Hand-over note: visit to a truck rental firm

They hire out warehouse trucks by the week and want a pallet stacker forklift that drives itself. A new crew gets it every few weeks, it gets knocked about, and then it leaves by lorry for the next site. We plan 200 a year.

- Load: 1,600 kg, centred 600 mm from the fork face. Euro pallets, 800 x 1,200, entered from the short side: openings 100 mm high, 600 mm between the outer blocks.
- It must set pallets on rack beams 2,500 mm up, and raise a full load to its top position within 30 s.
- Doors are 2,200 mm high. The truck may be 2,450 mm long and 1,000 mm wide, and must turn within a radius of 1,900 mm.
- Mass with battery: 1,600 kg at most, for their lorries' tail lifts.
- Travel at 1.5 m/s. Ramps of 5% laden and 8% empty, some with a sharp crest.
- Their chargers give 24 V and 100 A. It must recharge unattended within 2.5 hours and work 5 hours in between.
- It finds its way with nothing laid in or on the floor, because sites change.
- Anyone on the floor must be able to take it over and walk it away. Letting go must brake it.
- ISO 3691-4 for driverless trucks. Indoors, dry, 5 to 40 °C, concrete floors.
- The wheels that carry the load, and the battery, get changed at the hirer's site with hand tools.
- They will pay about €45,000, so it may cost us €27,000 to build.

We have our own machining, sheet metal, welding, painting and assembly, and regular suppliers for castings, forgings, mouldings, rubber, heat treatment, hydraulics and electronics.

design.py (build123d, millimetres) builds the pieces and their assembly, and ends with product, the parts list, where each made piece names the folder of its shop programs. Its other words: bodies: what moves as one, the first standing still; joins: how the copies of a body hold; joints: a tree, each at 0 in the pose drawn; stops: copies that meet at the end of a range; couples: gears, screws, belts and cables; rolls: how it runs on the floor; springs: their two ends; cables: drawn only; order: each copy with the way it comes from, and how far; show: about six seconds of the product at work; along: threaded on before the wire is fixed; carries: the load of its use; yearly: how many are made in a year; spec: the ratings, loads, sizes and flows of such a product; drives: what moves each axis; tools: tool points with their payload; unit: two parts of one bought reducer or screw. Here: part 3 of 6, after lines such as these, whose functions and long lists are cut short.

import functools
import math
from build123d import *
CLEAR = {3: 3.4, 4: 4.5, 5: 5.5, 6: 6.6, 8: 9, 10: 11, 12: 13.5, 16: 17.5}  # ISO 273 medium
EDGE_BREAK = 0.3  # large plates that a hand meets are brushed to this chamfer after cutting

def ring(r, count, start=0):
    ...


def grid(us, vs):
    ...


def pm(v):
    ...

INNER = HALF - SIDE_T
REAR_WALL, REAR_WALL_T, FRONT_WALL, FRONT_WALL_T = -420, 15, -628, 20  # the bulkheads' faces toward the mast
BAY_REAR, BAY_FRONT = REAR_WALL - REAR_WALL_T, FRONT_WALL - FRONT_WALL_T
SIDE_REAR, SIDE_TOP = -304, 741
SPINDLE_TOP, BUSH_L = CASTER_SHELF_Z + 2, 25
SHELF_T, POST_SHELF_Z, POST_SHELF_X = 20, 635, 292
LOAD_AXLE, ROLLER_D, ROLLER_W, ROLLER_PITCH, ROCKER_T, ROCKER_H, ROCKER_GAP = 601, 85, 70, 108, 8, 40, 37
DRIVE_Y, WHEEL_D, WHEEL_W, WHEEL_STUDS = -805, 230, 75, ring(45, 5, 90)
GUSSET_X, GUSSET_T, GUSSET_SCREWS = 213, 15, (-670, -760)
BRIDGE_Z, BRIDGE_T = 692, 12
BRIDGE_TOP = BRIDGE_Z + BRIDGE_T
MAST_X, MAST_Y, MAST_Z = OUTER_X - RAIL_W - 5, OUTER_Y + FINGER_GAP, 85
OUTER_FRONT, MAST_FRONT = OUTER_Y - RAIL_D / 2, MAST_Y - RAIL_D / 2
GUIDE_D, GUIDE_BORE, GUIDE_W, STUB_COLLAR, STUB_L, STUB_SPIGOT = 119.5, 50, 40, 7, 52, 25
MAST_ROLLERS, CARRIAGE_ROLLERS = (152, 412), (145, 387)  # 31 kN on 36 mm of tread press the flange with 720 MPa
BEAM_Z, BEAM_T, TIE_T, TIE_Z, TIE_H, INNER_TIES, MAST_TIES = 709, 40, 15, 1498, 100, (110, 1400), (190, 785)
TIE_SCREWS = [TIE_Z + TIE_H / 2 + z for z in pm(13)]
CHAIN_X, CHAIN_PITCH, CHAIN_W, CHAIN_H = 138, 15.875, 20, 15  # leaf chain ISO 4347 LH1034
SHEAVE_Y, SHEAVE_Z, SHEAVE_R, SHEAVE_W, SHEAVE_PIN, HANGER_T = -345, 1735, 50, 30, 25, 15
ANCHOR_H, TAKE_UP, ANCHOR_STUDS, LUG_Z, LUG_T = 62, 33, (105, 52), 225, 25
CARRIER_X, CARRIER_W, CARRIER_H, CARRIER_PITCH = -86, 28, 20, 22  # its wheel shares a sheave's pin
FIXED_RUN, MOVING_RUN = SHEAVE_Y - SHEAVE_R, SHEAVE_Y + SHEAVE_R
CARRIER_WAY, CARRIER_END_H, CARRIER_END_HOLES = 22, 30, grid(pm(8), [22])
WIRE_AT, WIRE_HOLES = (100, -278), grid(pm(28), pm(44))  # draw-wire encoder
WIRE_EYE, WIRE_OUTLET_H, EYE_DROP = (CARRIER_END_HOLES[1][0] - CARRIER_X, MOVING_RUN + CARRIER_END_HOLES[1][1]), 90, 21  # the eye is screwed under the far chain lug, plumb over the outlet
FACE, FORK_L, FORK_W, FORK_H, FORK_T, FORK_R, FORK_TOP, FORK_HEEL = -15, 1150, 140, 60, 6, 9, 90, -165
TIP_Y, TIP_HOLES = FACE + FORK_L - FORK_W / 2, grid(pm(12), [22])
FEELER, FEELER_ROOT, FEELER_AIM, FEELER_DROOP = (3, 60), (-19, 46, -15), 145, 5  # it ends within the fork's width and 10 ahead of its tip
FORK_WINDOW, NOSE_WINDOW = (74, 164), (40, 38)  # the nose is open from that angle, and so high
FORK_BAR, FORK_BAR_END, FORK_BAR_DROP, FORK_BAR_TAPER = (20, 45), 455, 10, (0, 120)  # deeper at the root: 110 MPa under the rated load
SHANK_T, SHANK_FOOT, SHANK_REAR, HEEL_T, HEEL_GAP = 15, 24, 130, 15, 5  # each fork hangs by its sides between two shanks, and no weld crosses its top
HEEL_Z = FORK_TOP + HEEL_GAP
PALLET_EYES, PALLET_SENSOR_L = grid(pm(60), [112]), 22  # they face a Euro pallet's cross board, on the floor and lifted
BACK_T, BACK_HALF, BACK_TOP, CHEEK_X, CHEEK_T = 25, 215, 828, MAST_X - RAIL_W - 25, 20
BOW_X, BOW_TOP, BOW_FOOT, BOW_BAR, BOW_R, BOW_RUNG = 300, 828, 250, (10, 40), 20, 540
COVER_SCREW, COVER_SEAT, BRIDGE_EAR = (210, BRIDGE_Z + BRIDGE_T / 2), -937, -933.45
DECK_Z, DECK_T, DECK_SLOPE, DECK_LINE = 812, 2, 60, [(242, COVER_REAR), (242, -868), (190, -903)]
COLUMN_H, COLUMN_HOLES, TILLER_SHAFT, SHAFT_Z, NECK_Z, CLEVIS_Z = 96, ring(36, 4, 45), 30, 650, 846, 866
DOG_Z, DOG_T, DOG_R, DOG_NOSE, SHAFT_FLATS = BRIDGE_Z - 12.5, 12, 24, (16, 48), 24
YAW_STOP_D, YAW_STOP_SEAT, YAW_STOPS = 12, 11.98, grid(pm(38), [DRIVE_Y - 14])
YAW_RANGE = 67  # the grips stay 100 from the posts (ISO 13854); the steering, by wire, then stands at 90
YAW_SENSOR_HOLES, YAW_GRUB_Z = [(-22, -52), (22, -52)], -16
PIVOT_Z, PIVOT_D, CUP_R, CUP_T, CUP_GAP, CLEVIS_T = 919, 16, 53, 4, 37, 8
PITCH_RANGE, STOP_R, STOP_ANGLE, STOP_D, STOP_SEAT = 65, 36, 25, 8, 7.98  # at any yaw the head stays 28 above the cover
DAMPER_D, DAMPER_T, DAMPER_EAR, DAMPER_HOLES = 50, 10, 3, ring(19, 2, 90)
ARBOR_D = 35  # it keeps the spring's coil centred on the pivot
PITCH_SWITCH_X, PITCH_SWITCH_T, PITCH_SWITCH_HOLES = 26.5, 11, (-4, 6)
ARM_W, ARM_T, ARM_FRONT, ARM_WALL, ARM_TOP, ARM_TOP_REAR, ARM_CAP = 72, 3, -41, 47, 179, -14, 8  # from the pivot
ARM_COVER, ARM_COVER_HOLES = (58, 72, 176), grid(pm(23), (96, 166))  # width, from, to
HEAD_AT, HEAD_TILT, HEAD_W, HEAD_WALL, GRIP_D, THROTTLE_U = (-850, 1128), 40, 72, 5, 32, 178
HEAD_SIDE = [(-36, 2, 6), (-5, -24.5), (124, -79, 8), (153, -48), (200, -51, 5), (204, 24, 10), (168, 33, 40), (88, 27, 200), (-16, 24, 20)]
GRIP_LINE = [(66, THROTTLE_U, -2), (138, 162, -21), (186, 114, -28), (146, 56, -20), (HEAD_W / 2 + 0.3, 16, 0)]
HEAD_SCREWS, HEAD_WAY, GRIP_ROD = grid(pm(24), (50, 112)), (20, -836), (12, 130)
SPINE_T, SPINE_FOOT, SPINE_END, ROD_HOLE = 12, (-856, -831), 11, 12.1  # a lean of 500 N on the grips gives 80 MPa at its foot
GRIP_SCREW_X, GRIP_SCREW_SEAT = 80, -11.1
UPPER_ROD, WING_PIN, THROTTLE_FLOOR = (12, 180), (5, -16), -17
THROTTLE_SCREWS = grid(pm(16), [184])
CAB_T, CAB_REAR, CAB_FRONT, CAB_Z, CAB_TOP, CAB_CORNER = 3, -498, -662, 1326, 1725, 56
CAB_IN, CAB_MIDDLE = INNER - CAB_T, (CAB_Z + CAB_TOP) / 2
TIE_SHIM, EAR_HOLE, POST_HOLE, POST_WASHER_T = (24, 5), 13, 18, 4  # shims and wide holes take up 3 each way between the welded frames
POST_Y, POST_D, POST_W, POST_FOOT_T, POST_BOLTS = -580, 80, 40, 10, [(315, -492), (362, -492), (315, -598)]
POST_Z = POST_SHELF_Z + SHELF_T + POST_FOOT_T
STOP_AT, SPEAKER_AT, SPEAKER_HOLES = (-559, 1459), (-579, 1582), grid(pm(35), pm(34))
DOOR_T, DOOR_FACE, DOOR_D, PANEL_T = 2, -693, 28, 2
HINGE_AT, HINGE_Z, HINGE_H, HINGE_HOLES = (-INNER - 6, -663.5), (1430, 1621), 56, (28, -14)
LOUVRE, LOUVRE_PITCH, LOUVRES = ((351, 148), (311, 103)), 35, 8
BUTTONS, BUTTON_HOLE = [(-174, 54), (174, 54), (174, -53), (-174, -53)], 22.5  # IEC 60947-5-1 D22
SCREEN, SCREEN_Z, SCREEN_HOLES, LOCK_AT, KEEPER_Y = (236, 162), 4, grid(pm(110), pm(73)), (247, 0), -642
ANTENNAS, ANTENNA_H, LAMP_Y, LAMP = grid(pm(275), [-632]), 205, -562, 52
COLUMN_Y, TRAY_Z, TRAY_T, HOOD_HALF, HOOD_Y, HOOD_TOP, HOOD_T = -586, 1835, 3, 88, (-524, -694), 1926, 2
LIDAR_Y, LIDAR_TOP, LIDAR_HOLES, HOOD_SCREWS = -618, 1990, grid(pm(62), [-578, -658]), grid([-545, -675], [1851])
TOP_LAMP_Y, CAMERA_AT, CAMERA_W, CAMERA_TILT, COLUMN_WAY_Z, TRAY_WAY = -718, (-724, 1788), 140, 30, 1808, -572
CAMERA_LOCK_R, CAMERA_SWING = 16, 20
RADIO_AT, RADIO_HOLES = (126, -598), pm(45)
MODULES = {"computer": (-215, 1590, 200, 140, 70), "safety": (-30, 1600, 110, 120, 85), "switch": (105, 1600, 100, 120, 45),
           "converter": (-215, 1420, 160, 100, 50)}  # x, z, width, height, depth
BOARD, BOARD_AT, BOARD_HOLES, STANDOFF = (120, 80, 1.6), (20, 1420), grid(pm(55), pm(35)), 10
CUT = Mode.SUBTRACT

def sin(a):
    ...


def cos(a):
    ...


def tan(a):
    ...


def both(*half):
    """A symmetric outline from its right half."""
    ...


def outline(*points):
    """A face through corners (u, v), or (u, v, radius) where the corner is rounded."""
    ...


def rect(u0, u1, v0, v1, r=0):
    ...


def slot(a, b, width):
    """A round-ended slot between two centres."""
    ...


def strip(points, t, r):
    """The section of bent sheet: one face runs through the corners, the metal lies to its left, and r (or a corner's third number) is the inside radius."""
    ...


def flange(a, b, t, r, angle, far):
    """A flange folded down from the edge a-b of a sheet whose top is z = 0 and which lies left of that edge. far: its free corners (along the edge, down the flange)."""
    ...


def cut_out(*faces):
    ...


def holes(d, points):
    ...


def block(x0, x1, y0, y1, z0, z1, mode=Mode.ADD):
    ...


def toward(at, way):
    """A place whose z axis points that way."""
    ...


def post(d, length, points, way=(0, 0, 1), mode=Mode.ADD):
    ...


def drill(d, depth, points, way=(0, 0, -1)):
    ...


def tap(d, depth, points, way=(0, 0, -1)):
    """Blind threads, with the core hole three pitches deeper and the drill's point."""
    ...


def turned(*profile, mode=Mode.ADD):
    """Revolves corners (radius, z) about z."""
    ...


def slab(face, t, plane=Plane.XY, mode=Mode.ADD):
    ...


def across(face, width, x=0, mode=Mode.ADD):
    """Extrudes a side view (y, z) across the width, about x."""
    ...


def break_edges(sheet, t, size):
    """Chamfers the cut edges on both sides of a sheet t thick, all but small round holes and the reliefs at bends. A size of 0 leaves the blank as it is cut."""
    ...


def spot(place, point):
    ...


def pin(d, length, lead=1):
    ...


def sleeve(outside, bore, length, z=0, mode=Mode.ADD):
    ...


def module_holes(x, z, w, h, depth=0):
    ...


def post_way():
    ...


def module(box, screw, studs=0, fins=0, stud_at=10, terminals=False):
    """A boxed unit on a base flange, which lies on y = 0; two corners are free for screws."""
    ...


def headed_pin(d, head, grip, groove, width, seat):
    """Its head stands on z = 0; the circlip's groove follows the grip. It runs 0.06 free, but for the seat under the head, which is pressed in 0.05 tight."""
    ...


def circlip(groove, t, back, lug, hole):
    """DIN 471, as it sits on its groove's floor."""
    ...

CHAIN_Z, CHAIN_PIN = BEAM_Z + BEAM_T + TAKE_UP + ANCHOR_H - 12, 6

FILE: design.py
def chain_anchor(stud):
    with BuildPart() as anchor:
        slab(outline(*ring(17.3, 6)), 14)
        across(rect(*pm(9), 13, ANCHOR_H, 3), CHAIN_W + 8)
        block(*pm(CHAIN_W / 2 + 0.1), *pm(9), ANCHOR_H - 24, ANCHOR_H, CUT)
        post(CHAIN_PIN, CHAIN_W + 8, [(-CHAIN_W / 2 - 4, 0, ANCHOR_H - 12)], (1, 0, 0))
        post(16, stud, [(0, 0, 0)], (0, 0, -1))
    return anchor.part


def make_chain_anchor():
    """Its nuts clamp the anchor beam between them; they level the forks and take up the chain's wear."""
    return chain_anchor(ANCHOR_STUDS[0])


def make_carriage_anchor():
    return chain_anchor(ANCHOR_STUDS[1])


def make_cable_carrier():
    with BuildPart() as carrier:
        length = SHEAVE_Z - BEAM_Z - BEAM_T
        block(*pm(CARRIER_W / 2), *pm(CARRIER_H / 2), 0, length)
        slab(rect(*pm(CARRIER_W + 8), *pm(CARRIER_H / 2), 3), 4)  # end bracket
        block(*pm(CARRIER_W / 2 - 3.5), *pm(CARRIER_H / 2 - 2.5), 0, length, CUT)
        with Locations(*[(0, 0, k * CARRIER_PITCH) for k in range(2, int(length / CARRIER_PITCH))]):
            Box(CARRIER_W - 7, CARRIER_H + 2, CARRIER_PITCH / 2, mode=CUT)
        drill(CLEAR[6], 4, [(x, 0, 4) for x in pm(CARRIER_W)])
    return carrier.part


def make_carrier_end():
    """The carrier's moving end bracket; its tab points to the forks."""
    with BuildPart() as end:
        slab(rect(*pm(CARRIER_W / 2), -CARRIER_H / 2, CARRIER_END_HOLES[0][1] + 8, 3), 4)
        slab(rect(*pm(CARRIER_W / 2), *pm(CARRIER_H / 2), 3), CARRIER_END_H)
        block(*pm(CARRIER_W / 2 - 3.5), *pm(CARRIER_H / 2 - 2.5), 0, CARRIER_END_H, CUT)
        drill(CLEAR[6], 4, [(x, y, 4) for x, y in CARRIER_END_HOLES])
    return end.part


def make_wire_eye():
    """Its collar seats on z = 0, and the encoder's wire is clipped into its ring."""
    with BuildPart() as eye:
        turned((0, -12), (3, -12), (3, 0), (7, 0), (7, 4), (0, 4))
        with Locations(Pos(0, 0, EYE_DROP - 9) * Rot(0, 90, 0)):
            Torus(7, 2)
    return eye.part


def make_height_encoder():
    with BuildPart() as encoder:
        slab(rect(*pm(38), *pm(54), 4), 5)
        slab(rect(*pm(36), *pm(34), 6), 76)
        post(12, WIRE_OUTLET_H, [(WIRE_EYE[0] - WIRE_AT[0], WIRE_EYE[1] - WIRE_AT[1], 0)])  # the wire's outlet
        post(56, 36, [(-36, 0, 40)], (-1, 0, 0))
        drill(CLEAR[6], 5, [(x, y, 5) for x, y in WIRE_HOLES])
    return encoder.part


# ---------------------------------------------------------------- carriage and forks
def make_fork(edge=EDGE_BREAK):
    with BuildPart() as fork:
        w = FORK_W / 2
        slab(strip([(w, -FORK_H), (w, 0), (-w, 0), (-w, -FORK_H)], FORK_T, FORK_R), TIP_Y - 10 - FORK_HEEL, Plane.XZ.offset(10 - TIP_Y))
        slab(rect(*pm(FORK_WINDOW[0] / 2), LOAD_AXLE - FORK_WINDOW[1] / 2, LOAD_AXLE + FORK_WINDOW[1] / 2, 5), FORK_T, Plane.XY.offset(-FORK_T), CUT)
        break_edges(fork, FORK_T, edge)
    return fork.part


def make_fork_bar(edge=EDGE_BREAK):
    """Its underside lies on z = 0 where it is flush with the fork's."""
    with BuildPart() as bar:
        (t, high), (deep, flush) = FORK_BAR, FORK_BAR_TAPER
        across(outline((FORK_HEEL, -FORK_BAR_DROP), (deep, -FORK_BAR_DROP, 100), (flush, 0, 100), (FORK_BAR_END, 0), (FORK_BAR_END, high), (FORK_HEEL, high)), t)
        break_edges(bar, FORK_BAR[0], edge)
    return bar.part


def make_fork_shank():
    """The carriage plate stands in its notch. It is welded to the fork's side along its foot, and up its ends only to the fork's neutral axis, where the toes are ground."""
    with BuildPart() as shank:
        back = FACE - BACK_T
        across(outline((FACE, SHANK_FOOT), (FACE, HEEL_Z), (back, HEEL_Z), (back, BOW_FOOT), (back - 25, BOW_FOOT, 10), (FORK_HEEL, SHANK_REAR, 20), (FORK_HEEL, SHANK_FOOT, 5)), SHANK_T)
    return shank.part


def make_fork_heel():
    """Ties both shanks to the cheek, clear of the fork's top."""
    with BuildPart() as plate:
        slab(rect(*pm(FORK_W / 2), FORK_HEEL, FACE - BACK_T, 2), HEEL_T)
    return plate.part


def make_fork_tip():
    with BuildPart() as tip:
        with BuildSketch():
            w = FORK_W / 2
            add(outline((-w, -10), (w, -10), (w, w, w), (-w, w, w)))
            holes(CLEAR[4], TIP_HOLES)
        extrude(amount=FORK_T)
        for x, y in TIP_HOLES:
            add(Pos(x, y, FORK_T) * Solid.make_cone(4.5, CLEAR[4] / 2, 2.25, Plane((0, 0, 0), z_dir=(0, 0, -1))), mode=CUT)
    return tip.part


def make_fork_nose():
    with BuildPart() as nose:
        r = FORK_W / 2 - 3
        add(Solid.revolve(Plane.XZ * rect(r - 3, r, 0, FORK_H - FORK_T - 4), 180, Axis.Z))
        for s in pm(1):
            block(s * r, s * (r - 3), -10, 0, 0, FORK_H - FORK_T - 4)
        start, high = NOSE_WINDOW
        slab(outline((0, 0), *[ring(100, 1, a)[0] for a in (start, 90, 180 - start)]), high, mode=CUT)  # for the sensor's beam and feeler
    return nose.part


def make_tip_sensor():
    """Hangs under the tip plate, whose underside is z = 0."""
    with BuildPart() as sensor:
        slab(rect(*pm(20), -14, 52, 4), 36, Plane.XY.offset(-36))
        post(18, 4, [(0, 52, -24)], (0, 1, 0))
        post(*FEELER, [FEELER_ROOT], (cos(FEELER_AIM), sin(FEELER_AIM), -tan(FEELER_DROOP)))
        drill(4, 9, [(x, y, 0) for x, y in TIP_HOLES])
    return sensor.part


def make_pallet_sensor():
    """Screwed into the carriage plate from behind, it ends 3 short of the face that the pallet meets."""
    with BuildPart() as sensor:
        slab(outline(*ring(9.8, 6)), 6)
        turned((0, -PALLET_SENSOR_L), (6, -PALLET_SENSOR_L), (6, 25, 1), (0, 25))
    return sensor.part


def make_carriage_plate(edge=EDGE_BREAK):
    with BuildPart() as plate:
        with BuildSketch(Plane.XZ):
            add(outline(*both((BOW_X, HEEL_Z), (BOW_X, BOW_FOOT), (BACK_HALF, BOW_FOOT, 10), (BACK_HALF, 480, 5), (250, 480, 5), (250, BOW_RUNG), (BACK_HALF, BOW_RUNG), (BACK_HALF, BACK_TOP, 10))))
            cut_out(rect(*pm(170), 570, 780, 20), rect(*pm(110), 300, 460, 20))
            holes(12, PALLET_EYES)
        extrude(amount=BACK_T)
        break_edges(plate, BACK_T, edge)
    return plate.part


def make_carriage_cheek():
    with BuildPart() as cheek:
        with BuildSketch(Plane.YZ):
            y, end, foot = FACE - BACK_T, MAST_Y - 43, HEEL_Z + HEEL_T
            add(outline((y, foot), (y, BOW_RUNG), (MAST_Y + 168, BOW_RUNG, 20), (MAST_Y + 88, 428, 30), (end, 428, 20), (end, foot, 20)))
            holes(STUB_SPIGOT, grid([MAST_Y], CARRIAGE_ROLLERS))
        extrude(amount=CHEEK_T / 2, both=True)
    return cheek.part


def make_chain_lug():
    """The near one takes the cable carrier's end in its two threads, the far one the wire's eye."""
    with BuildPart() as lug:
        with BuildSketch():
            y, x = MOVING_RUN, -CARRIER_X
            add(outline((CHEEK_X, y - 20, 3), (CHEEK_X, y + 90), (CHEEK_X - 30, y + 90, 5), (x - 22, y + 40, 10), (x - 22, y - 20, 10)))
            holes(CLEAR[16], [(CHAIN_X, y)])
            holes(CARRIER_WAY, [(x, y)])
            holes(6, [(x + dx, y + dy) for dx, dy in CARRIER_END_HOLES])
        extrude(amount=LUG_T)
    return lug.part


def make_backrest_bow():
    with BuildPart() as bow:
        slab(strip([(BOW_X, BOW_FOOT), (BOW_X, BOW_TOP), (BACK_HALF, BOW_TOP)], BOW_BAR[0], BOW_R - BOW_BAR[0] / 2), BOW_BAR[1], Plane.XZ.offset(-BOW_BAR[1] / 2))
    return bow.part


def make_backrest_rung():
    with BuildPart() as rung:
        block(0, BOW_X - BOW_BAR[0] - BACK_HALF, *pm(BOW_BAR[1] / 2), 0, BOW_BAR[0])
    return rung.part


# ---------------------------------------------------------------- tiller
def make_tiller_bridge():
    with BuildPart() as bridge:
        with BuildSketch():
            half = GUSSET_X + GUSSET_T
            add(outline(*both((half, BAY_FRONT - 1), (half, BRIDGE_EAR + 1.5), (192, BRIDGE_EAR - 1.1), (170, -885, 20))))
            holes(36, [(0, DRIVE_Y)])
            holes(6, [(x, DRIVE_Y + y) for x, y in COLUMN_HOLES])
            holes(4, [(x, DRIVE_Y + y) for x, y in YAW_SENSOR_HOLES])
            holes(YAW_STOP_SEAT, YAW_STOPS)
            holes(CLEAR[8], grid(pm(GUSSET_X + GUSSET_T / 2), GUSSET_SCREWS))
            cut_out(rect(-80, 80, -735, -668, 15))  # cable way
        extrude(amount=BRIDGE_T)
        tap(5, 13, [(x, BRIDGE_EAR - 1, BRIDGE_T / 2) for x in pm(COVER_SCREW[0])], (0, 1, 0))
    return bridge.part


def make_deck_post():
    with BuildPart() as pillar:
        length = DECK_Z - DECK_T - BRIDGE_TOP
        post(16, length, [(0, 0, 0)])
        tap(6, 12, [(0, 0, length)])
    return pillar.part


def make_tiller_column():
    with BuildPart() as column:
        bore = TILLER_SHAFT / 2 + 2
        turned((bore + 0.5, 0), (44, 0), (44, 9), (43, 10), (25, 10), (25, COLUMN_H - 1), (24, COLUMN_H), (bore + 0.5, COLUMN_H), (bore, COLUMN_H - 0.5), (bore, 0.5))
        drill(CLEAR[6], 10, [(x, y, 10) for x, y in COLUMN_HOLES])
    return column.part


def make_upper_column_bush():
    with BuildPart() as bush:
        r = TILLER_SHAFT / 2
        turned((r, -24), (r + 2, -24), (r + 2, 0), (21, 0), (21, 2), (r, 2))
    return bush.part


def make_lower_column_bush():
    with BuildPart() as bush:
        sleeve(TILLER_SHAFT + 4, TILLER_SHAFT, BUSH_L)
    return bush.part


def make_tiller_shaft():
    with BuildPart() as shaft:
        r, shoulder, neck, top = TILLER_SHAFT / 2 - 0.03, BRIDGE_TOP + COLUMN_H + 2 - SHAFT_Z, NECK_Z - SHAFT_Z, CLEVIS_Z - SHAFT_Z
        turned((7, 0), (r - 1, 0), (r, 1), (r, shoulder), (22, shoulder), (22, neck), (38, neck), (39, neck + 1), (39, top - 1), (38, top), (7, top))
        for s in pm(1):
            block(s * SHAFT_FLATS / 2, s * TILLER_SHAFT, *pm(r), 0, BRIDGE_Z - SHAFT_Z, CUT)
    return shaft.part


def make_yaw_dog():
    """Meets the stop pins, and keeps the shaft from being pulled out."""
    with BuildPart() as dog:
        with BuildSketch():
            Circle(DOG_R)
            flank = [Vector(DOG_NOSE[0] / 2, r).rotate(Axis.Z, YAW_RANGE - 90) for r in (0, DOG_NOSE[1])]
            add(outline(*both((flank[0].X, flank[0].Y), (flank[1].X, flank[1].Y, 3))))
            fillet(vertices().filter_by(lambda v: abs(math.hypot(v.X, v.Y) - DOG_R) < 0.01 and v.Y > 1), 6)
            cut_out(Circle(TILLER_SHAFT / 2 + 0.1, mode=Mode.PRIVATE) & rect(*pm(SHAFT_FLATS / 2 + 0.1), *pm(DOG_R)))
        extrude(amount=DOG_T)
        drill(6, DOG_R, [(DOG_R, 0, DOG_T / 2)], (-1, 0, 0))
    return dog.part


def dowel(d, length):
    with BuildPart() as rod:
        pin(d, length, d / 10)
    return rod.part


def make_yaw_stop_pin():
    return dowel(YAW_STOP_D, 2 * BRIDGE_T)


def make_pitch_stop_pin():
    return dowel(STOP_D, 2 * (CUP_GAP + CLEVIS_T))


def make_yaw_sensor():
    """Hangs from the bridge's underside at z = 0."""
    with BuildPart() as sensor:
        sleeve(66, 40.2, 18, -38)
        slab(rect(*pm(30), -60, -26, 4), 18, Plane.XY.offset(-38))
        post(12, 20, [(x, y, -20) for x, y in YAW_SENSOR_HOLES])
        drill(CLEAR[4], 38, [(x, y, 0) for x, y in YAW_SENSOR_HOLES])
    return sensor.part


def make_yaw_sensor_ring():
    with BuildPart() as rotor:
        sleeve(40, TILLER_SHAFT, DOG_Z - BRIDGE_Z + 38, -38)
        drill(4, 8, [(0, -20, YAW_GRUB_Z)], (0, 1, 0))
    return rotor.part


def set_screw(d, length):
    with BuildPart() as screw:  # ISO 4026
        turned((0, 0), (d / 2, 0), (d / 2, d / 8 - length), (3 * d / 8, -length), (0, -length))
        with BuildSketch():
            RegularPolygon(d / 4, 6, major_radius=False)
        extrude(amount=-d / 2, mode=CUT)
    return screw.part


def make_yaw_set_screw():
    return set_screw(4, 5)


def make_dog_set_screw():
    return set_screw(6, 10)


def make_leg_set_screw():
    return set_screw(6, 16)


def make_tiller_boot():
    with BuildPart() as boot:
        outer = [(44, 1), (44, 4), (33, 7), (44, 12), (44, 15), (33, 18), (44, 23), (44, 26), (33, 29), (42, 31), (42, 33.5)]
        turned((27, -DECK_T - 2), (30.2, -DECK_T - 2), (30.2, 0), (40, 0), *outer, (27, 33.5))
    return boot.part


def cup_line():
    return [(-CUP_R, 6), (-CUP_R, -CUP_R), (CUP_R, -CUP_R), (CUP_R, 26)]


def make_clevis_cup():
    """About the pivot. Its front is narrow, so that the arm's sides swing past."""
    with BuildPart() as cup:
        across(strip(cup_line(), CUP_T, 35), 2 * CUP_GAP)
        for x in pm(CUP_GAP):
            block(x - 5.5, x + 5.5, -CUP_R - 1, -12, -CUP_R - 1, 10, CUT)
        drill(12, CUP_T, [(0, 0, CUP_T - CUP_R)])
        drill(CLEAR[3], CUP_T, [(PITCH_SWITCH_X, CUP_R, z) for z in PITCH_SWITCH_HOLES], (0, -1, 0))
    return cup.part


def make_pitch_switch():
    """About the pivot. It sees the lobe of the arm's wall while the arm is lowered by 6 to 58 degrees; outside that the truck is braked."""
    with BuildPart() as switch:
        wall, near = CUP_R - CUP_T, DAMPER_D / 2 + 1.5
        across(outline((near, 1), (41, 1), (41, 11), (wall, 11), (wall, -14), (45, -28), (22, -28), (22, -18), (near, -10)), PITCH_SWITCH_T, PITCH_SWITCH_X)
        drill(3, 7, [(PITCH_SWITCH_X, wall, z) for z in PITCH_SWITCH_HOLES], (0, -1, 0))
    return switch.part


def make_clevis_cheek():
    with BuildPart() as cheek:
        with BuildSketch(Plane.YZ):
            add(outline((-CUP_R, 0, 3), (-CUP_R, -CUP_R, 39), (CUP_R + 2, -CUP_R, 39), (CUP_R + 2, 30, 6), (26, 28, 4), (12, 24, 20), (-20, 22, 20), (-26, 0, 4)))
            holes(PIVOT_D, [(0, 0)])
            holes(STOP_SEAT, ring(STOP_R, 1, STOP_ANGLE))
        extrude(amount=CLEVIS_T / 2, both=True)
    return cheek.part


def stop_edge(r, angle, side):
    """A point of the edge that meets the stop pin, at radius r."""
    return (r * cos(angle) - side * STOP_D / 2 * sin(angle), r * sin(angle) + side * STOP_D / 2 * cos(angle))


def arm_rear():
    return Vector(stop_edge(41, STOP_ANGLE, 1)), Vector(ARM_TOP_REAR, ARM_TOP)


def make_tiller_arm():
    with BuildPart() as arm:
        w, low = ARM_W / 2, STOP_ANGLE - PITCH_RANGE
        slab(strip([(-w, 50), (-w, ARM_FRONT), (w, ARM_FRONT), (w, 50)], ARM_T, ARM_T), ARM_TOP + 50, Plane.XY.offset(-50))
        side = outline((ARM_FRONT - 1, ARM_TOP), (ARM_FRONT - 1, ARM_WALL), (ARM_FRONT + 8, ARM_WALL), (ARM_FRONT + 8, -30, 24), (-4, -30), (-6, -41, 2), (14, -41, 25), stop_edge(41, low, -1), stop_edge(28, low, -1),
                       *[ring(30, 1, low + a)[0] for a in (16, 32, 49)], stop_edge(28, STOP_ANGLE, 1), stop_edge(41, STOP_ANGLE, 1), (ARM_TOP_REAR, ARM_TOP))
        across(side, 100, mode=Mode.INTERSECT)
        drill(PIVOT_D + 4, ARM_W, [(-w, 0, 0)], (1, 0, 0))
        slab(rect(*pm(16), 90, 160, 6), 5, Plane.XZ.offset(-ARM_FRONT - 4), CUT)  # for the head's plug
        drill(3, ARM_T, [(x, ARM_FRONT, z) for x, z in ARM_COVER_HOLES], (0, 1, 0))
        drill(CLEAR[4], ARM_T, [(w, y, z) for y, z in DAMPER_HOLES], (-1, 0, 0))
        add([toward((w, y, z), (-1, 0, 0)) * Solid.make_cone(4.5, CLEAR[4] / 2, 2.25) for y, z in DAMPER_HOLES], mode=CUT)
    return arm.part

def make_arm_cover():
    with BuildPart() as cover:
        with BuildSketch(Plane.XZ):
            add(rect(*pm(ARM_COVER[0] / 2), *ARM_COVER[1:], 3))
            holes(CLEAR[3], ARM_COVER_HOLES)
        extrude(amount=2)
    return cover.part


def arm_back_place():
    a, b = arm_rear()
    up = Vector(0, (b - a).X, (b - a).Y).normalized()
    return Location(Plane(Vector(0, a.X, a.Y) + up * 22, x_dir=(1, 0, 0), z_dir=Vector(1, 0, 0).cross(up)))


def make_arm_back():
    with BuildPart() as back:
        a, b = arm_rear()
        slab(rect(*pm(ARM_W / 2 - ARM_T), 0, (b - a).length - 24), ARM_T)
    return back.part


def make_arm_cap():
    with BuildPart() as cap:
        with BuildSketch():
            add(rect(*pm(ARM_W / 2), -860 - DRIVE_Y, ARM_TOP_REAR, 4))
            holes(12, [(HEAD_WAY[0], HEAD_WAY[1] - DRIVE_Y)])
        extrude(amount=ARM_CAP)
    return cap.part


def make_arm_bush():
    with BuildPart() as bush:
        r = PIVOT_D / 2
        turned((r, -ARM_T), (r + 2.02, -ARM_T), (r + 2.02, 0), (13, 0), (13, 0.9), (r, 0.9))
    return bush.part


PIVOT_GRIP = 2 * (CUP_GAP + CLEVIS_T) + 0.3


def make_tiller_pin():
    with BuildPart() as axle:
        headed_pin(PIVOT_D, 21, PIVOT_GRIP, 15.2, 1.3, CLEVIS_T)
    return axle.part


def make_tiller_circlip():
    return circlip(15.2, 1, 2.2, 3.7, 1.7)


def make_spring_arbor():
    with BuildPart() as arbor:
        sleeve(ARBOR_D, PIVOT_D + 0.5, ARM_W - 2 * ARM_T - DAMPER_T - DAMPER_EAR - 1)
    return arbor.part


def make_damper_case():
    """Screwed to the inside of the arm's wall, which is x = 0."""
    with BuildPart() as case:
        post(DAMPER_D, DAMPER_T, [(0, 0, 0)], (-1, 0, 0))
        drill(24.1, DAMPER_T, [(0, 0, 0)], (-1, 0, 0))
        drill(4, 8, [(0, y, z) for y, z in DAMPER_HOLES], (-1, 0, 0))
    return case.part


def make_damper_rotor():
    """The stop pin holds its ear still."""
    with BuildPart() as rotor:
        ear = ring(STOP_R, 1, STOP_ANGLE)[0]
        post(24, DAMPER_T + DAMPER_EAR - 0.2, [(-0.2, 0, 0)], (-1, 0, 0))
        across(slot((0, 0), ear, 14), DAMPER_EAR - 0.2, -DAMPER_T - DAMPER_EAR / 2 - 0.1)
        drill(PIVOT_D + 0.1, 20, [(0, 0, 0)], (-1, 0, 0))
        drill(STOP_D + 0.2, 20, [(0, *ear)], (-1, 0, 0))
    return rotor.part


SPRING_R, SPRING_WIRE, SPRING_X = 22, 5, (-29.5, 16.5)  # 5.6 N m upright and 11.3 lowered: it raises the arm from any angle


def spring_legs():
    """Root and tip of the leg under the stop pin, and of the leg inside the arm's back."""
    turn = STOP_ANGLE + math.degrees(math.asin((SPRING_R - (STOP_D + SPRING_WIRE) / 2) / STOP_R))
    root = Vector(SPRING_X[0], SPRING_R * sin(turn), -SPRING_R * cos(turn))
    tip = Vector(spot(arm_back_place(), (SPRING_X[1], 40, ARM_T + SPRING_WIRE / 2)))
    angle = math.degrees(math.atan2(tip.Z, tip.Y) + math.acos(SPRING_R / math.hypot(tip.Y, tip.Z)))
    return (root, root + Vector(0, cos(turn), sin(turn)) * 40), (Vector(SPRING_X[1], SPRING_R * cos(angle), SPRING_R * sin(angle)), tip)


def make_tiller_spring():
    with BuildPart() as spring:
        x0, x1 = SPRING_X[0] - SPRING_WIRE / 2 - 0.3, SPRING_X[1] + SPRING_WIRE / 2 + 0.3
        post(2 * SPRING_R + SPRING_WIRE + 0.2, x1 - x0, [(x0, 0, 0)], (1, 0, 0))
        for root, tip in spring_legs():
            post(SPRING_WIRE, (tip - root).length, [root], tip - root)
        drill(2 * SPRING_R - SPRING_WIRE + 0.2, x1 - x0, [(x0, 0, 0)], (1, 0, 0))
    return spring.part


def head_place():
    """The head's y runs up toward the belly button, and its shells part on z = 0."""
    return Pos(0, *HEAD_AT) * Rot(-HEAD_TILT, 0, 0) * Rot(0, 0, 180)


def head_foot():
    """The top of the arm's cap, in the head's own frame."""
    return head_place().inverse() * Pos(0, 0, PIVOT_Z + ARM_TOP + ARM_CAP)


def make_head_spine():
    """Welded to the arm's cap, it carries both grip rods. The shells only cover it."""
    with BuildPart() as spine:
        front, rear = (spot(head_foot(), (0, y, 0))[1:] for y in SPINE_FOOT)
        end, r = THROTTLE_U + SPINE_END, SPINE_END - 1
        with BuildSketch(Plane.YZ):
            add(outline(rear, (-8, 15, 15), (80, 15), (150, SPINE_END), (end, SPINE_END, r), (end, -SPINE_END, r), (50, -28, 30), (-2, -17, 6), front))
            holes(ROD_HOLE, [GRIP_LINE[-1][1:], (THROTTLE_U, 0)])
        extrude(amount=SPINE_T / 2, both=True)
    return spine.part


@functools.cache
def tiller_head():
    with BuildPart() as head:
        across(outline(*HEAD_SIDE), HEAD_W)
        fillet([e for face in head.faces().filter_by(Plane.YZ) for e in face.edges()], 3.5)
        across(outline((-29, 0), (-40, 0), (-14, -27), (-4, -20), (123, -72), (150, -42), (195, -44), (198, 19), (88, 22), (-10, 19)), HEAD_W - 2 * HEAD_WALL, mode=CUT)
        for x, y in HEAD_SCREWS:  # bosses, and ribs that centre the lower shell on the spine
            block(x / 3 * 2, math.copysign(HEAD_W / 2 - 1, x), y - 8, y + 8, -36 if y < 100 else -52, 24)
            block(x, math.copysign(SPINE_T / 2 + 0.3, x), y - 8, y + 8, -26, 0)
        post(14, 28, [(x, y, THROTTLE_FLOOR) for x, y in THROTTLE_SCREWS], (0, 0, -1))  # the switch unit stands on these
        post(ROD_HOLE, 160, [(-80, u, 0) for u in (GRIP_LINE[-1][1], THROTTLE_U)], (1, 0, 0), CUT)
        across(slot(*[(THROTTLE_U + WING_PIN[1], z) for z in pm(6)], WING_PIN[0] + 2), 160, mode=CUT)  # the wings' pins swing in it
        post(14.4, 20, [(0, 192, 0)], (0, 1, 0), CUT)  # the belly button's stem
        add(head_foot() * Solid.make_box(200, 200, 40, Plane((-100, -950, -40))), mode=CUT)
    return head.part


def make_lower_head_shell():
    with BuildPart() as shell:
        add(tiller_head())
        block(*pm(300), *pm(300), -100, 0, Mode.INTERSECT)
        drill(4, 20, [(x, y, 0) for x, y in HEAD_SCREWS])
        drill(8, 80, [(x, y, -6) for x, y in HEAD_SCREWS])
        drill(4, 20, [(x, y, THROTTLE_FLOOR) for x, y in THROTTLE_SCREWS])
        drill(8, 80, [(x, y, THROTTLE_FLOOR - 6) for x, y in THROTTLE_SCREWS])
    return shell.part


def make_upper_head_shell():
    with BuildPart() as shell:
        add(tiller_head())
        block(*pm(300), *pm(300), 0, 100, Mode.INTERSECT)
        drill(2.8, 12, [(x, y, 0) for x, y in HEAD_SCREWS], (0, 0, 1))
    return shell.part


@functools.cache
def make_near_grip():
    with BuildPart() as grip:
        with BuildLine() as path:
            Spline(*GRIP_LINE, tangents=[(1, 0, 0), (-1, 0, 0)])
        with BuildSketch(Plane(GRIP_LINE[0], z_dir=(1, 0, 0))):
            Circle(GRIP_D / 2)
        sweep(path=path.wire())
        drill(GRIP_ROD[0] + 0.2, GRIP_ROD[1] / 2 + 0.3, [(0, *GRIP_LINE[-1][1:])], (1, 0, 0))
        drill(UPPER_ROD[0] + 0.2, UPPER_ROD[1] / 2 + 0.3, [(0, THROTTLE_U, 0)], (1, 0, 0))
        drill(CLEAR[4], GRIP_D, [(GRIP_SCREW_X, THROTTLE_U, 0)])
        drill(8, GRIP_D, [(GRIP_SCREW_X, THROTTLE_U, GRIP_SCREW_SEAT)])
    return grip.part


def make_grip():
    with BuildPart() as grip:
        add(make_near_grip().mirror(Plane.YZ))
    return grip.part


def make_grip_rod():
    """Runs through the spine into both grips, and carries the hands' weight."""
    with BuildPart() as rod:
        post(*GRIP_ROD, [(0, 0, -GRIP_ROD[1] / 2)])
    return rod.part


def make_upper_grip_rod():
    """Runs through the spine, and the grips' upper ends are screwed to it. The throttle's wings turn free on it."""
    with BuildPart() as rod:
        post(*UPPER_ROD, [(0, 0, -UPPER_ROD[1] / 2)])
        drill(4, UPPER_ROD[0], [(UPPER_ROD[0] / 2, 0, z) for z in pm(GRIP_SCREW_X)], (-1, 0, 0))
    return rod.part


def make_throttle_unit():
    with BuildPart() as unit:
        block(*pm(HEAD_W / 2 - HEAD_WALL - 0.2), -22, 15, THROTTLE_FLOOR, 15)
        drill(2.8, 11, [(x, y - THROTTLE_U, THROTTLE_FLOOR) for x, y in THROTTLE_SCREWS], (0, 0, 1))
        post(WING_PIN[0], 100, [(-50, WING_PIN[1], 0)], (1, 0, 0))
        for x in pm(51):  # thumb wings
            across(outline((-22, -14, 10), (-6, -36, 6), (12, -40, 6), (20, -8, 20), (22, 14, 14), (8, 40, 6), (-6, 40, 5), (-18, 14, 14)), 26, x)
        drill(UPPER_ROD[0] + 0.4, 160, [(-80, 0, 0)], (1, 0, 0))
        block(*pm(SPINE_T / 2 + 0.5), -22, SPINE_END + 0.5, THROTTLE_FLOOR, SPINE_END + 0.5, CUT)  # it straddles the spine
    return unit.part


def make_belly_button():
    with BuildPart() as button:
        across(outline((203, -51, 2), (224, -46, 14), (238, -5, 50), (232, 27, 16), (207, 27, 2)), HEAD_W - 4)
        fillet([e for face in button.faces().filter_by(Plane.YZ) for e in face.edges()], 1.8)
        for z in (-32, -22):  # grooves for the thumb
            block(-20, -6, 231.5 + (z + 22) / 3, 240, z - 1.5, z + 1.5, CUT)
        post(14, 16, [(0, THROTTLE_U + 15, 0)], (0, 1, 0))
    return button.part


# ---------------------------------------------------------------- posts and cabinet
def make_post():
    with BuildPart() as tube:
        with BuildSketch():
            RectangleRounded(POST_W, POST_D, 5)
            RectangleRounded(POST_W - 6, POST_D - 6, 2, mode=CUT)
        extrude(amount=900)
        top = CAB_Z + CAB_CORNER - POST_Z - POST_W / 2
        split(bisect_by=Plane((0, 0, top), z_dir=(-1, 0, 1)), keep=Keep.BOTTOM)
    return tube.part


def make_post_foot():
    with BuildPart() as foot:
        with BuildSketch():
            add(rect(POST_SHELF_X, CAB_IN, FRONT_WALL + 5, BAY_REAR - 12, 3))
            holes(POST_HOLE, POST_BOLTS)
            cut_out(post_way())
        extrude(amount=POST_FOOT_T)
    return foot.part


def hinge_holes(leaf):
    return [(HINGE_AT[1] + HINGE_HOLES[leaf], z + dz) for z in HINGE_Z for dz in pm(17)]


def cabinet_side(hinged, edge):
    with BuildPart() as side:
        with BuildSketch(Plane.YZ):
            y0, y1, foot, top = POST_Y - 44, POST_Y + 44, SIDE_TOP + 4, CAB_TOP - CAB_CORNER  # it ends above the chassis' side
            add(outline((y0, foot), (y1, foot), (y1, 1245, 20), (CAB_REAR, 1288, 20), (CAB_REAR, TIE_Z), (OUTER_FRONT + 4, TIE_Z, 3), (OUTER_FRONT + 4, TIE_Z + TIE_H, 3),
                        (CAB_REAR, TIE_Z + TIE_H), (CAB_REAR, top), (CAB_FRONT, top), (CAB_FRONT, 1288, 20), (y0, 1245, 20)))
            holes(EAR_HOLE, grid([OUTER_FRONT - TIE_T / 2], TIE_SCREWS))
            holes(BUTTON_HOLE, [STOP_AT])
            if hinged:
                holes(6.4, hinge_holes(0))
                holes(CLEAR[3], [(SPEAKER_AT[0] + y, SPEAKER_AT[1] + z) for y, z in SPEAKER_HOLES])
                for off, half in ((-20, 13), (-7, 24), (7, 24), (20, 13)):
                    middle, run = Vector(SPEAKER_AT) + Vector(sin(50), -cos(50)) * off, Vector(cos(50), sin(50)) * half
                    cut_out(slot(middle - run, middle + run, 6))
        extrude(amount=CAB_T / 2, both=True)
        break_edges(side, CAB_T, edge)
    return side.part


def make_hinge_side(edge=EDGE_BREAK):
    return cabinet_side(True, edge)


def make_cabinet_side(edge=EDGE_BREAK):
    return cabinet_side(False, edge)


def octagon(half, height, corner):
    return both((half - corner, -height / 2), (half, corner - height / 2), (half, height / 2 - corner), (half - corner, height / 2))


def cabinet_shell():
    """Roof or floor: its outside lies on z = 0 and its ends slope down."""
    slab(strip(both((CAB_IN, -CAB_CORNER), (CAB_IN - CAB_CORNER, 0)), CAB_T, CAB_T), CAB_REAR - CAB_T - CAB_FRONT, Plane.XZ.offset(CAB_T - CAB_REAR))


def lamp_place(side):
    """On the roof's slope."""
    return Pos(side * (CAB_IN - 24), LAMP_Y, CAB_TOP - CAB_CORNER + 24) * Rot(0, side * 45, 0) * Rot(0, 0, side * 90)


def make_cabinet_roof(edge=EDGE_BREAK):
    with BuildPart() as roof:
        cabinet_shell()
        break_edges(roof, CAB_T, edge)
        drill(10.5, CAB_T, [(x, y, 0) for x, y in ANTENNAS])
        drill(40, CAB_T, [(0, COLUMN_Y, 0)])
        drill(16, CAB_T, [(*RADIO_AT, 0)])
        drill(CLEAR[5], CAB_T, [(RADIO_AT[0] + x, RADIO_AT[1], 0) for x in RADIO_HOLES])
        for s in pm(1):  # each lamp's screw and lead
            for d, y in ((CLEAR[6], 0), (8, 18)):
                drill(d, CAB_T, [spot(Pos(0, 0, -CAB_TOP) * lamp_place(s), (0, y, 0))], (-s, 0, -1))
    return roof.part


def make_cabinet_floor(edge=EDGE_BREAK):
    with BuildPart() as floor:
        cabinet_shell()
        for s in pm(1):
            slab(rect(*pm(32), *pm(19), 8), CAB_T, Plane((s * (CAB_IN - 21), POST_Y, 21 - CAB_CORNER), x_dir=(0, 1, 0), z_dir=(-s, 0, -1)), CUT)
        break_edges(floor, CAB_T, edge)
    return floor.part


def make_cabinet_back(edge=EDGE_BREAK):
    with BuildPart() as back:
        with BuildSketch(Plane.XZ):
            add(outline(*octagon(CAB_IN, CAB_TOP - CAB_Z, CAB_CORNER)))
            holes(3, [(x, z - CAB_MIDDLE) for box in MODULES.values() for x, z in module_holes(*box)])
            holes(3, [(BOARD_AT[0] + x, BOARD_AT[1] + z - CAB_MIDDLE) for x, z in BOARD_HOLES])
        extrude(amount=CAB_T)
        break_edges(back, CAB_T, edge)
    return back.part


def make_lock_keeper():
    with BuildPart() as keeper:
        x = LOCK_AT[0] + 48
        slab(strip([(x + 24, CAB_REAR - CAB_T), (x, CAB_REAR - CAB_T), (x, KEEPER_Y), (x - 26, KEEPER_Y)], CAB_T, CAB_T), 40, Plane.XY.offset(-20))
    return keeper.part


def make_door(edge=EDGE_BREAK):
    """Its outside lies on z = 0."""
    with BuildPart() as door:
        fold = 2 * DOOR_T
        corners = octagon(INNER - fold, CAB_TOP - CAB_Z - 2 * fold, CAB_CORNER - 1)
        with BuildSketch(Plane.XY.offset(-DOOR_T)):
            add(outline(*corners))
            cut_out(rect(*pm(270), -140, 150, 10))
            (x0, y0), (x1, y1) = LOUVRE
            cut_out(*[slot((s * x0, y0 - k * LOUVRE_PITCH), (s * x1, y1 - k * LOUVRE_PITCH), 4) for s in pm(1) for k in range(LOUVRES)])
        extrude(amount=DOOR_T)
        for a, b in zip(corners, corners[1:] + corners[:1]):
            along, length = (Vector(b) - Vector(a)).normalized(), (Vector(b) - Vector(a)).length - 1
            add(flange(Vector(a) + along / 2, Vector(b) - along / 2, DOOR_T, DOOR_T, 90, [(0, DOOR_D - fold), (length, DOOR_D - fold)]))
        break_edges(door, DOOR_T, edge)
        drill(6.4, DOOR_T, [(-INNER, z - CAB_MIDDLE, DOOR_FACE - y) for y, z in hinge_holes(1)], (1, 0, 0))
    return door.part


def make_door_panel(edge=EDGE_BREAK):
    with BuildPart() as panel:
        with BuildSketch():
            add(outline(*both((264, -171, 4), (290, -142, 4), (290, 171, 6))))
            cut_out(rect(*pm(205), *pm(108), 8))
            holes(19.2, [LOCK_AT])
        extrude(amount=PANEL_T)
        break_edges(panel, PANEL_T, edge)
    return panel.part


def make_screen_panel(edge=EDGE_BREAK):
    with BuildPart() as panel:
        with BuildSketch():
            add(rect(*pm(221), *pm(126), 6))
            cut_out(rect(*pm(SCREEN[0] / 2 - 15), SCREEN_Z - SCREEN[1] / 2 + 15, SCREEN_Z + SCREEN[1] / 2 - 15, 1))
            holes(CLEAR[4], [(x, y + SCREEN_Z) for x, y in SCREEN_HOLES])
            holes(BUTTON_HOLE, BUTTONS)
        extrude(amount=PANEL_T)
        break_edges(panel, PANEL_T, edge)
    return panel.part


def make_touch_panel():
    with BuildPart() as panel:
        w, h = SCREEN[0] / 2, SCREEN[1] / 2
        slab(rect(-w, w, -h, h, 10), 6)
        slab(rect(*pm(w - 15.3), *pm(h - 15.3), 2), 40, Plane.XY.offset(-40))
        drill(4, 5, [(x, y, 0) for x, y in SCREEN_HOLES], (0, 0, 1))
        block(*pm(99.5), *pm(61.5), 4, 6, CUT)
        drill(4, 0.6, [(x, 10 - h, 6) for x in (-45, -15, 15, 45)])  # status lights
    return panel.part


def make_screen_glass():
    with BuildPart() as glass:
        block(*pm(98), *pm(60), 4, 5.5)
    return glass.part


def make_push_button():
    with BuildPart() as button:
        turned((0, -16), (11, -16), (11, 0), (16, 0), (16, 6, 2), (13, 6), (13, 8, 1), (0, 8))
    return button.part


def make_mode_selector():
    with BuildPart() as selector:
        add(make_push_button())
        block(*pm(0.8), *pm(4), 2, 8, CUT)  # for its key
    return selector.part


def make_panel_socket():
    with BuildPart() as socket:
        slab(rect(*pm(15), *pm(15), 3), 3)
        post(22, 16, [(0, 0, 0)], (0, 0, -1))
        drill(14, 10, [(0, 0, 3)])
        drill(3.5, 1.5, [(x, y, 3) for x, y in grid(pm(11), pm(11))])  # its flange's rivets
    return socket.part


def make_button_nut():
    with BuildPart() as nut:
        slab(outline(*ring(15.5, 6)), 6)
        drill(22, 6, [(0, 0, 6)])
    return nut.part


def make_contact_block():
    with BuildPart() as contacts:
        slab(rect(*pm(15), *pm(19), 3), 42, Plane.XY.offset(-42))
        drill(22, 16, [(0, 0, 0)])
    return contacts.part


def make_stop_button():
    with BuildPart() as button:
        turned((0, -18), (11, -18), (11, 0), (14.75, 0), (14.75, 11), (9, 11), (9, 20), (20, 20), (20, 34, 5), (0, 39))
    return button.part


def make_stop_guard():
    with BuildPart() as guard:
        slab(rect(*pm(33), *pm(31), 14), 16)
        slab(rect(*pm(28), *pm(26), 12), 14, Plane.XY.offset(2), CUT)
        slab(outline(*both((10, 6), (20, 16))), 80, Plane.YZ.offset(-40), CUT)  # its sides are scooped for the fingers
        drill(BUTTON_HOLE, 2, [(0, 0, 2)])
    return guard.part


def make_speaker():
    with BuildPart() as speaker:
        slab(rect(*pm(41), *pm(40), 5), 6)
        turned((0, 6), (33, 6), (22, 26), (22, 38), (0, 38))
        turned((0, 0), (32, 0), (0, 12), mode=CUT)
        drill(3, 6, [(x, y, 6) for x, y in SPEAKER_HOLES])
    return speaker.part


def hinge_leaf(leaf):
    """The knuckle's axis is z; the cabinet's face lies at x = 6."""
    with BuildPart() as part:
        way, h = (1, -1)[leaf], HINGE_H / 2
        block(2, 6, way * 6.2, HINGE_HOLES[leaf] + way * 9, -h, h)
        for z0, z1 in ([(-h, -10), (10, h)], [(-9.9, 9.9)])[leaf]:
            post(12, z1 - z0, [(0, 0, z0)])
            block(2, 6, 0, way * 7, z0, z1)
        post(5 + 0.1 * leaf, HINGE_H, [(0, 0, -h)], mode=CUT if leaf else Mode.ADD)
        drill(CLEAR[5], 4, [(2, HINGE_HOLES[leaf], z) for z in pm(17)], (1, 0, 0))
    return part.part


def make_door_nut():
    with BuildPart() as nut:  # self-clinching
        turned((2.5, -0.9), (3.2, -0.9), (3.2, 0), (4.35, 0), (4.35, 2), (2.5, 2))
    return nut.part


def make_cabinet_hinge_leaf():
    return hinge_leaf(0)


def make_door_hinge_leaf():
    return hinge_leaf(1)


LOCK_DEPTH = KEEPER_Y - DOOR_FACE + PANEL_T


def make_door_lock():
    with BuildPart() as lock:
        slab(rect(*pm(15), *pm(42), 5), 3)
        post(19, 30, [(0, 0, 0)], (0, 0, -1))
        drill(12.1, 33, [(0, 0, 3)])
    return lock.part


def make_lock_nut():
    with BuildPart() as nut:
        slab(outline(*ring(12.7, 6)), 5)
        drill(19, 5, [(0, 0, 5)])
    return nut.part


def make_lock_plug():
    with BuildPart() as plug:
        turned((0, -LOCK_DEPTH), (6, -LOCK_DEPTH), (6, 3), (8, 3), (8, 5, 1), (0, 5))
        block(*pm(4), *pm(0.8), 1, 5, CUT)
        drill(5, 10, [(0, 0, -LOCK_DEPTH)], (0, 0, 1))
    return plug.part


def make_lock_cam():
    with BuildPart() as cam:
        slab(rect(-9, 40, -9, 9, 6), 3, Plane.XY.offset(-3))
        drill(CLEAR[5], 3, [(0, 0, 0)])
    return cam.part


def make_antenna():
    with BuildPart() as rod:
        turned((0, -12), (5, -12), (5, 0), (7, 0), (7, 22), (5.5, 26), (3.5, ANTENNA_H, 2), (0, ANTENNA_H))
    return rod.part


def make_spot_lamp():
    """Stands in its stirrup, whose foot is z = 0, and shines along -y."""
    with BuildPart() as lamp:
        with Locations((0, -4, 42)):
            Box(LAMP, 50, LAMP)
        fillet(lamp.edges(), 6)
        slab(rect(*pm(19), 23, 61, 5), 2, Plane.XZ.offset(29))
        face = lambda r: rect(*pm(r), 42 - r, 42 + r, r + 6 - LAMP / 2)
        slab(Face(face(LAMP / 2 + 1).outer_wire(), [face(LAMP / 2 - 1).outer_wire()]), 1.5, Plane.XZ.offset(16), CUT)  # the seam behind its bezel
        for s in pm(1):  # its pivot screws
            post(6, 3, [(s * LAMP / 2, 0, 42)], (s, 0, 0))
            post(10, 3, [(s * (LAMP / 2 + 3), 0, 42)], (s, 0, 0))
    return lamp.part


def make_lamp_stirrup():
    with BuildPart() as stirrup:
        w = LAMP / 2
        slab(outline((-w - 3, 0, 5), (w + 3, 0, 5), (w + 3, 52), (w, 52), (w, 7, 2), (-w, 7, 2), (-w, 52), (-w - 3, 52)), 22, Plane.XZ.offset(-11))
        drill(6, 7, [(0, 0, 7)])
        drill(6, 2 * LAMP, [(-LAMP, 0, 42)], (1, 0, 0))
    return stirrup.part


def make_lidar_column():
    with BuildPart() as tube:
        with BuildSketch():
            RectangleRounded(100, 80, 5)
            RectangleRounded(94, 74, 2, mode=CUT)
        extrude(amount=TRAY_Z - CAB_TOP)
        drill(24, 4, [(0, -40, COLUMN_WAY_Z - CAB_TOP)], (0, 1, 0))
    return tube.part


def make_lidar_tray():
    with BuildPart() as tray:
        w, (rear, front) = HOOD_HALF - HOOD_T, HOOD_Y
        slab(strip([(-w, 24), (-w, 0), (w, 0), (w, 24)], TRAY_T, TRAY_T), rear - front, Plane.XZ.offset(-rear))
        slab(rect(*pm(74), -748, front + 1, 0), TRAY_T)
        drill(3, TRAY_T, [(x, y, TRAY_T) for x, y in LIDAR_HOLES])
        drill(CLEAR[6], TRAY_T, [(0, TOP_LAMP_Y, TRAY_T)])
        drill(8, TRAY_T, [(0, TOP_LAMP_Y + 18, TRAY_T)])
        drill(24, TRAY_T, [(0, TRAY_WAY, TRAY_T)])
        for s in pm(1):
            drill(3, TRAY_T, [(s * w, y, z - TRAY_Z) for y, z in HOOD_SCREWS], (-s, 0, 0))
    return tray.part


def make_lidar_hood():
    with BuildPart() as hood:
        (rear, front), low = HOOD_Y, TRAY_Z + 5 - HOOD_TOP
        slab(strip([(HOOD_HALF, low), (HOOD_HALF, 0), (-HOOD_HALF, 0), (-HOOD_HALF, low)], HOOD_T, HOOD_T), rear - front, Plane.XZ.offset(-rear))
        drill(90, HOOD_T, [(0, LIDAR_Y, 0)])
        for k in range(6):
            across(slot((-552 - 17 * k, -42), (-567 - 17 * k, -16), 4), 200, mode=CUT)
        drill(CLEAR[3], 200, [(-100, y, z - HOOD_TOP) for y, z in HOOD_SCREWS], (1, 0, 0))
    return hood.part


def make_lidar():
    with BuildPart() as body:
        top = HOOD_TOP - TRAY_Z - TRAY_T
        slab(rect(*pm(53), *pm(53), 6), top - 10)
        post(80, 16, [(0, 0, top - 10)])
        slab(rect(*pm(70), *pm(48), 6), 7)
        drill(CLEAR[3], 7, [(x, y - LIDAR_Y, 7) for x, y in LIDAR_HOLES])
        block(*pm(25), 30, 54, 0, 40, CUT)  # socket recess
    return body.part


def make_lidar_window():
    with BuildPart() as window:
        turned((0, 0), (35, 0), (32, LIDAR_TOP - HOOD_TOP - 16), (0, LIDAR_TOP - HOOD_TOP - 16))
    return window.part


def make_lidar_cap():
    with BuildPart() as cap:
        turned((0, 0), (43, 0), (43, 4), (30, 10), (0, 10))
    return cap.part


def make_lidar_band():
    with BuildPart() as band:
        block(*pm(46), -59, -53, 40, 52)
    return band.part


def make_camera_bracket():
    arc = Edge.make_three_point_arc(*[Vector(CAMERA_AT[0], CAMERA_AT[1] - TRAY_Z) + Vector(sin(a), cos(a)) * CAMERA_LOCK_R for a in (-CAMERA_SWING, 0, CAMERA_SWING)])
    with BuildPart() as bracket:
        w = CAMERA_W / 2 + TRAY_T
        slab(strip([(w, -62), (w, 0), (-w, 0), (-w, -62)], TRAY_T, TRAY_T), 38, Plane.XZ.offset(-CAMERA_AT[0] - 17))
        drill(CLEAR[6], TRAY_T, [(0, TOP_LAMP_Y, 0)])
        drill(CLEAR[5], 200, [(-100, CAMERA_AT[0], CAMERA_AT[1] - TRAY_Z)], (1, 0, 0))
        with BuildSketch(Plane.YZ):  # a second screw in this slot locks the tilt
            SlotArc(arc, CLEAR[5])
        extrude(amount=100, both=True, mode=CUT)
    return bracket.part


CAMERA_HOLES = [(0, 0), *ring(CAMERA_LOCK_R, 1, 90 - CAMERA_TILT)]


def make_camera():
    with BuildPart() as camera:
        across(rect(*pm(21), *pm(28), 3), CAMERA_W)
        slab(rect(-26, 26, -18, 4, 4), 3, Plane.XZ.offset(18), CUT)
        for s in pm(1):
            drill(5, 10, [(s * CAMERA_W / 2, y, z) for y, z in CAMERA_HOLES], (-s, 0, 0))
    return camera.part


def make_wireless_client():
    with BuildPart() as radio:
        slab(rect(*pm(66), *pm(42), 5), 48)
        drill(5, 10, [(x, 0, 0) for x in RADIO_HOLES], (0, 0, 1))
    return radio.part


def make_navigation_computer():
    return module(MODULES["computer"], 3, fins=12)


def make_safety_controller():
    return module(MODULES["safety"], 3, terminals=True)


def make_ethernet_switch():
    return module(MODULES["switch"], 3)


def make_converter():
    return module(MODULES["converter"], 3, fins=8, terminals=True)


def make_signal_board():
    with BuildPart() as board:
        with BuildSketch():
            Rectangle(*BOARD[:2])
            holes(3.2, BOARD_HOLES)
        extrude(amount=BOARD[2])
    return board.part


def make_board_standoff():
    with BuildPart() as standoff:
        slab(outline(*ring(3.17, 6)), STANDOFF)
        post(3, 5, [(0, 0, 0)], (0, 0, -1))
        drill(3, 7, [(0, 0, STANDOFF)])
    return standoff.part


# ---------------------------------------------------------------- standard screws and nuts
HEADS = {"ISO4762": {3: (5.5, 3), 4: (7, 4), 5: (8.5, 5), 6: (10, 6), 8: (13, 8), 10: (16, 10), 12: (18, 12), 16: (24, 16)},
         "ISO7380": {3: (5.7, 1.65), 4: (7.6, 2.2), 5: (9.5, 2.75), 6: (10.5, 3.3)}, "ISO10642": {4: (8.96, 2.48)}, "TAPPING": {3.5: (7, 2.6)}}


@functools.cache
def make_screw(standard, d, length):
    with BuildPart() as screw:
        head, high = HEADS[standard][d]
        r, shank = head / 2, [(d / 2, 0.6 - length), (d / 2 - 0.6, -length), (0, -length)]
        if standard == "ISO10642":
            turned((0, 0), (r, 0), (d / 2, -high), *shank)
            high = 0
        elif standard == "ISO4762":
            turned((0, high), (r - high / 12, high), (r, 0.9 * high), (r, 0), (d / 2, 0), *shank)
        else:
            turned((0, high), (0.4 * r, high), (0.9 * r, 0.4 * high), (r, 0.15 * high), (r, 0), (d / 2, 0), *shank)
        depth = d * (0.55 if standard == "ISO4762" else 0.35)
        slab(outline(*ring(d * (0.46 if standard == "ISO4762" else 0.35), 6)), depth, Plane.XY.offset(high - depth), CUT)
    return screw.part


def nut(d, flats, high):
    with BuildPart() as part:
        slab(outline(*ring(flats / 2 / cos(30), 6)), high)
        drill(d, high, [(0, 0, high)])
    return part.part


def grommet(hole, t, bore):
    """Its sheet lies between z = 0 and z = -t."""
    with BuildPart() as part:
        r, lip = hole / 2, hole / 2 + 2
        turned((bore / 2, 2), (lip, 2, 1), (lip, 0), (r, 0), (r, -t), (r + 0.7, -t), (r + 0.7, -t - 0.5), (r - 0.5, -t - 2), (bore / 2, -t - 2))
    return part.part


def make_niche_grommet():
    return grommet(20, 6, 15)
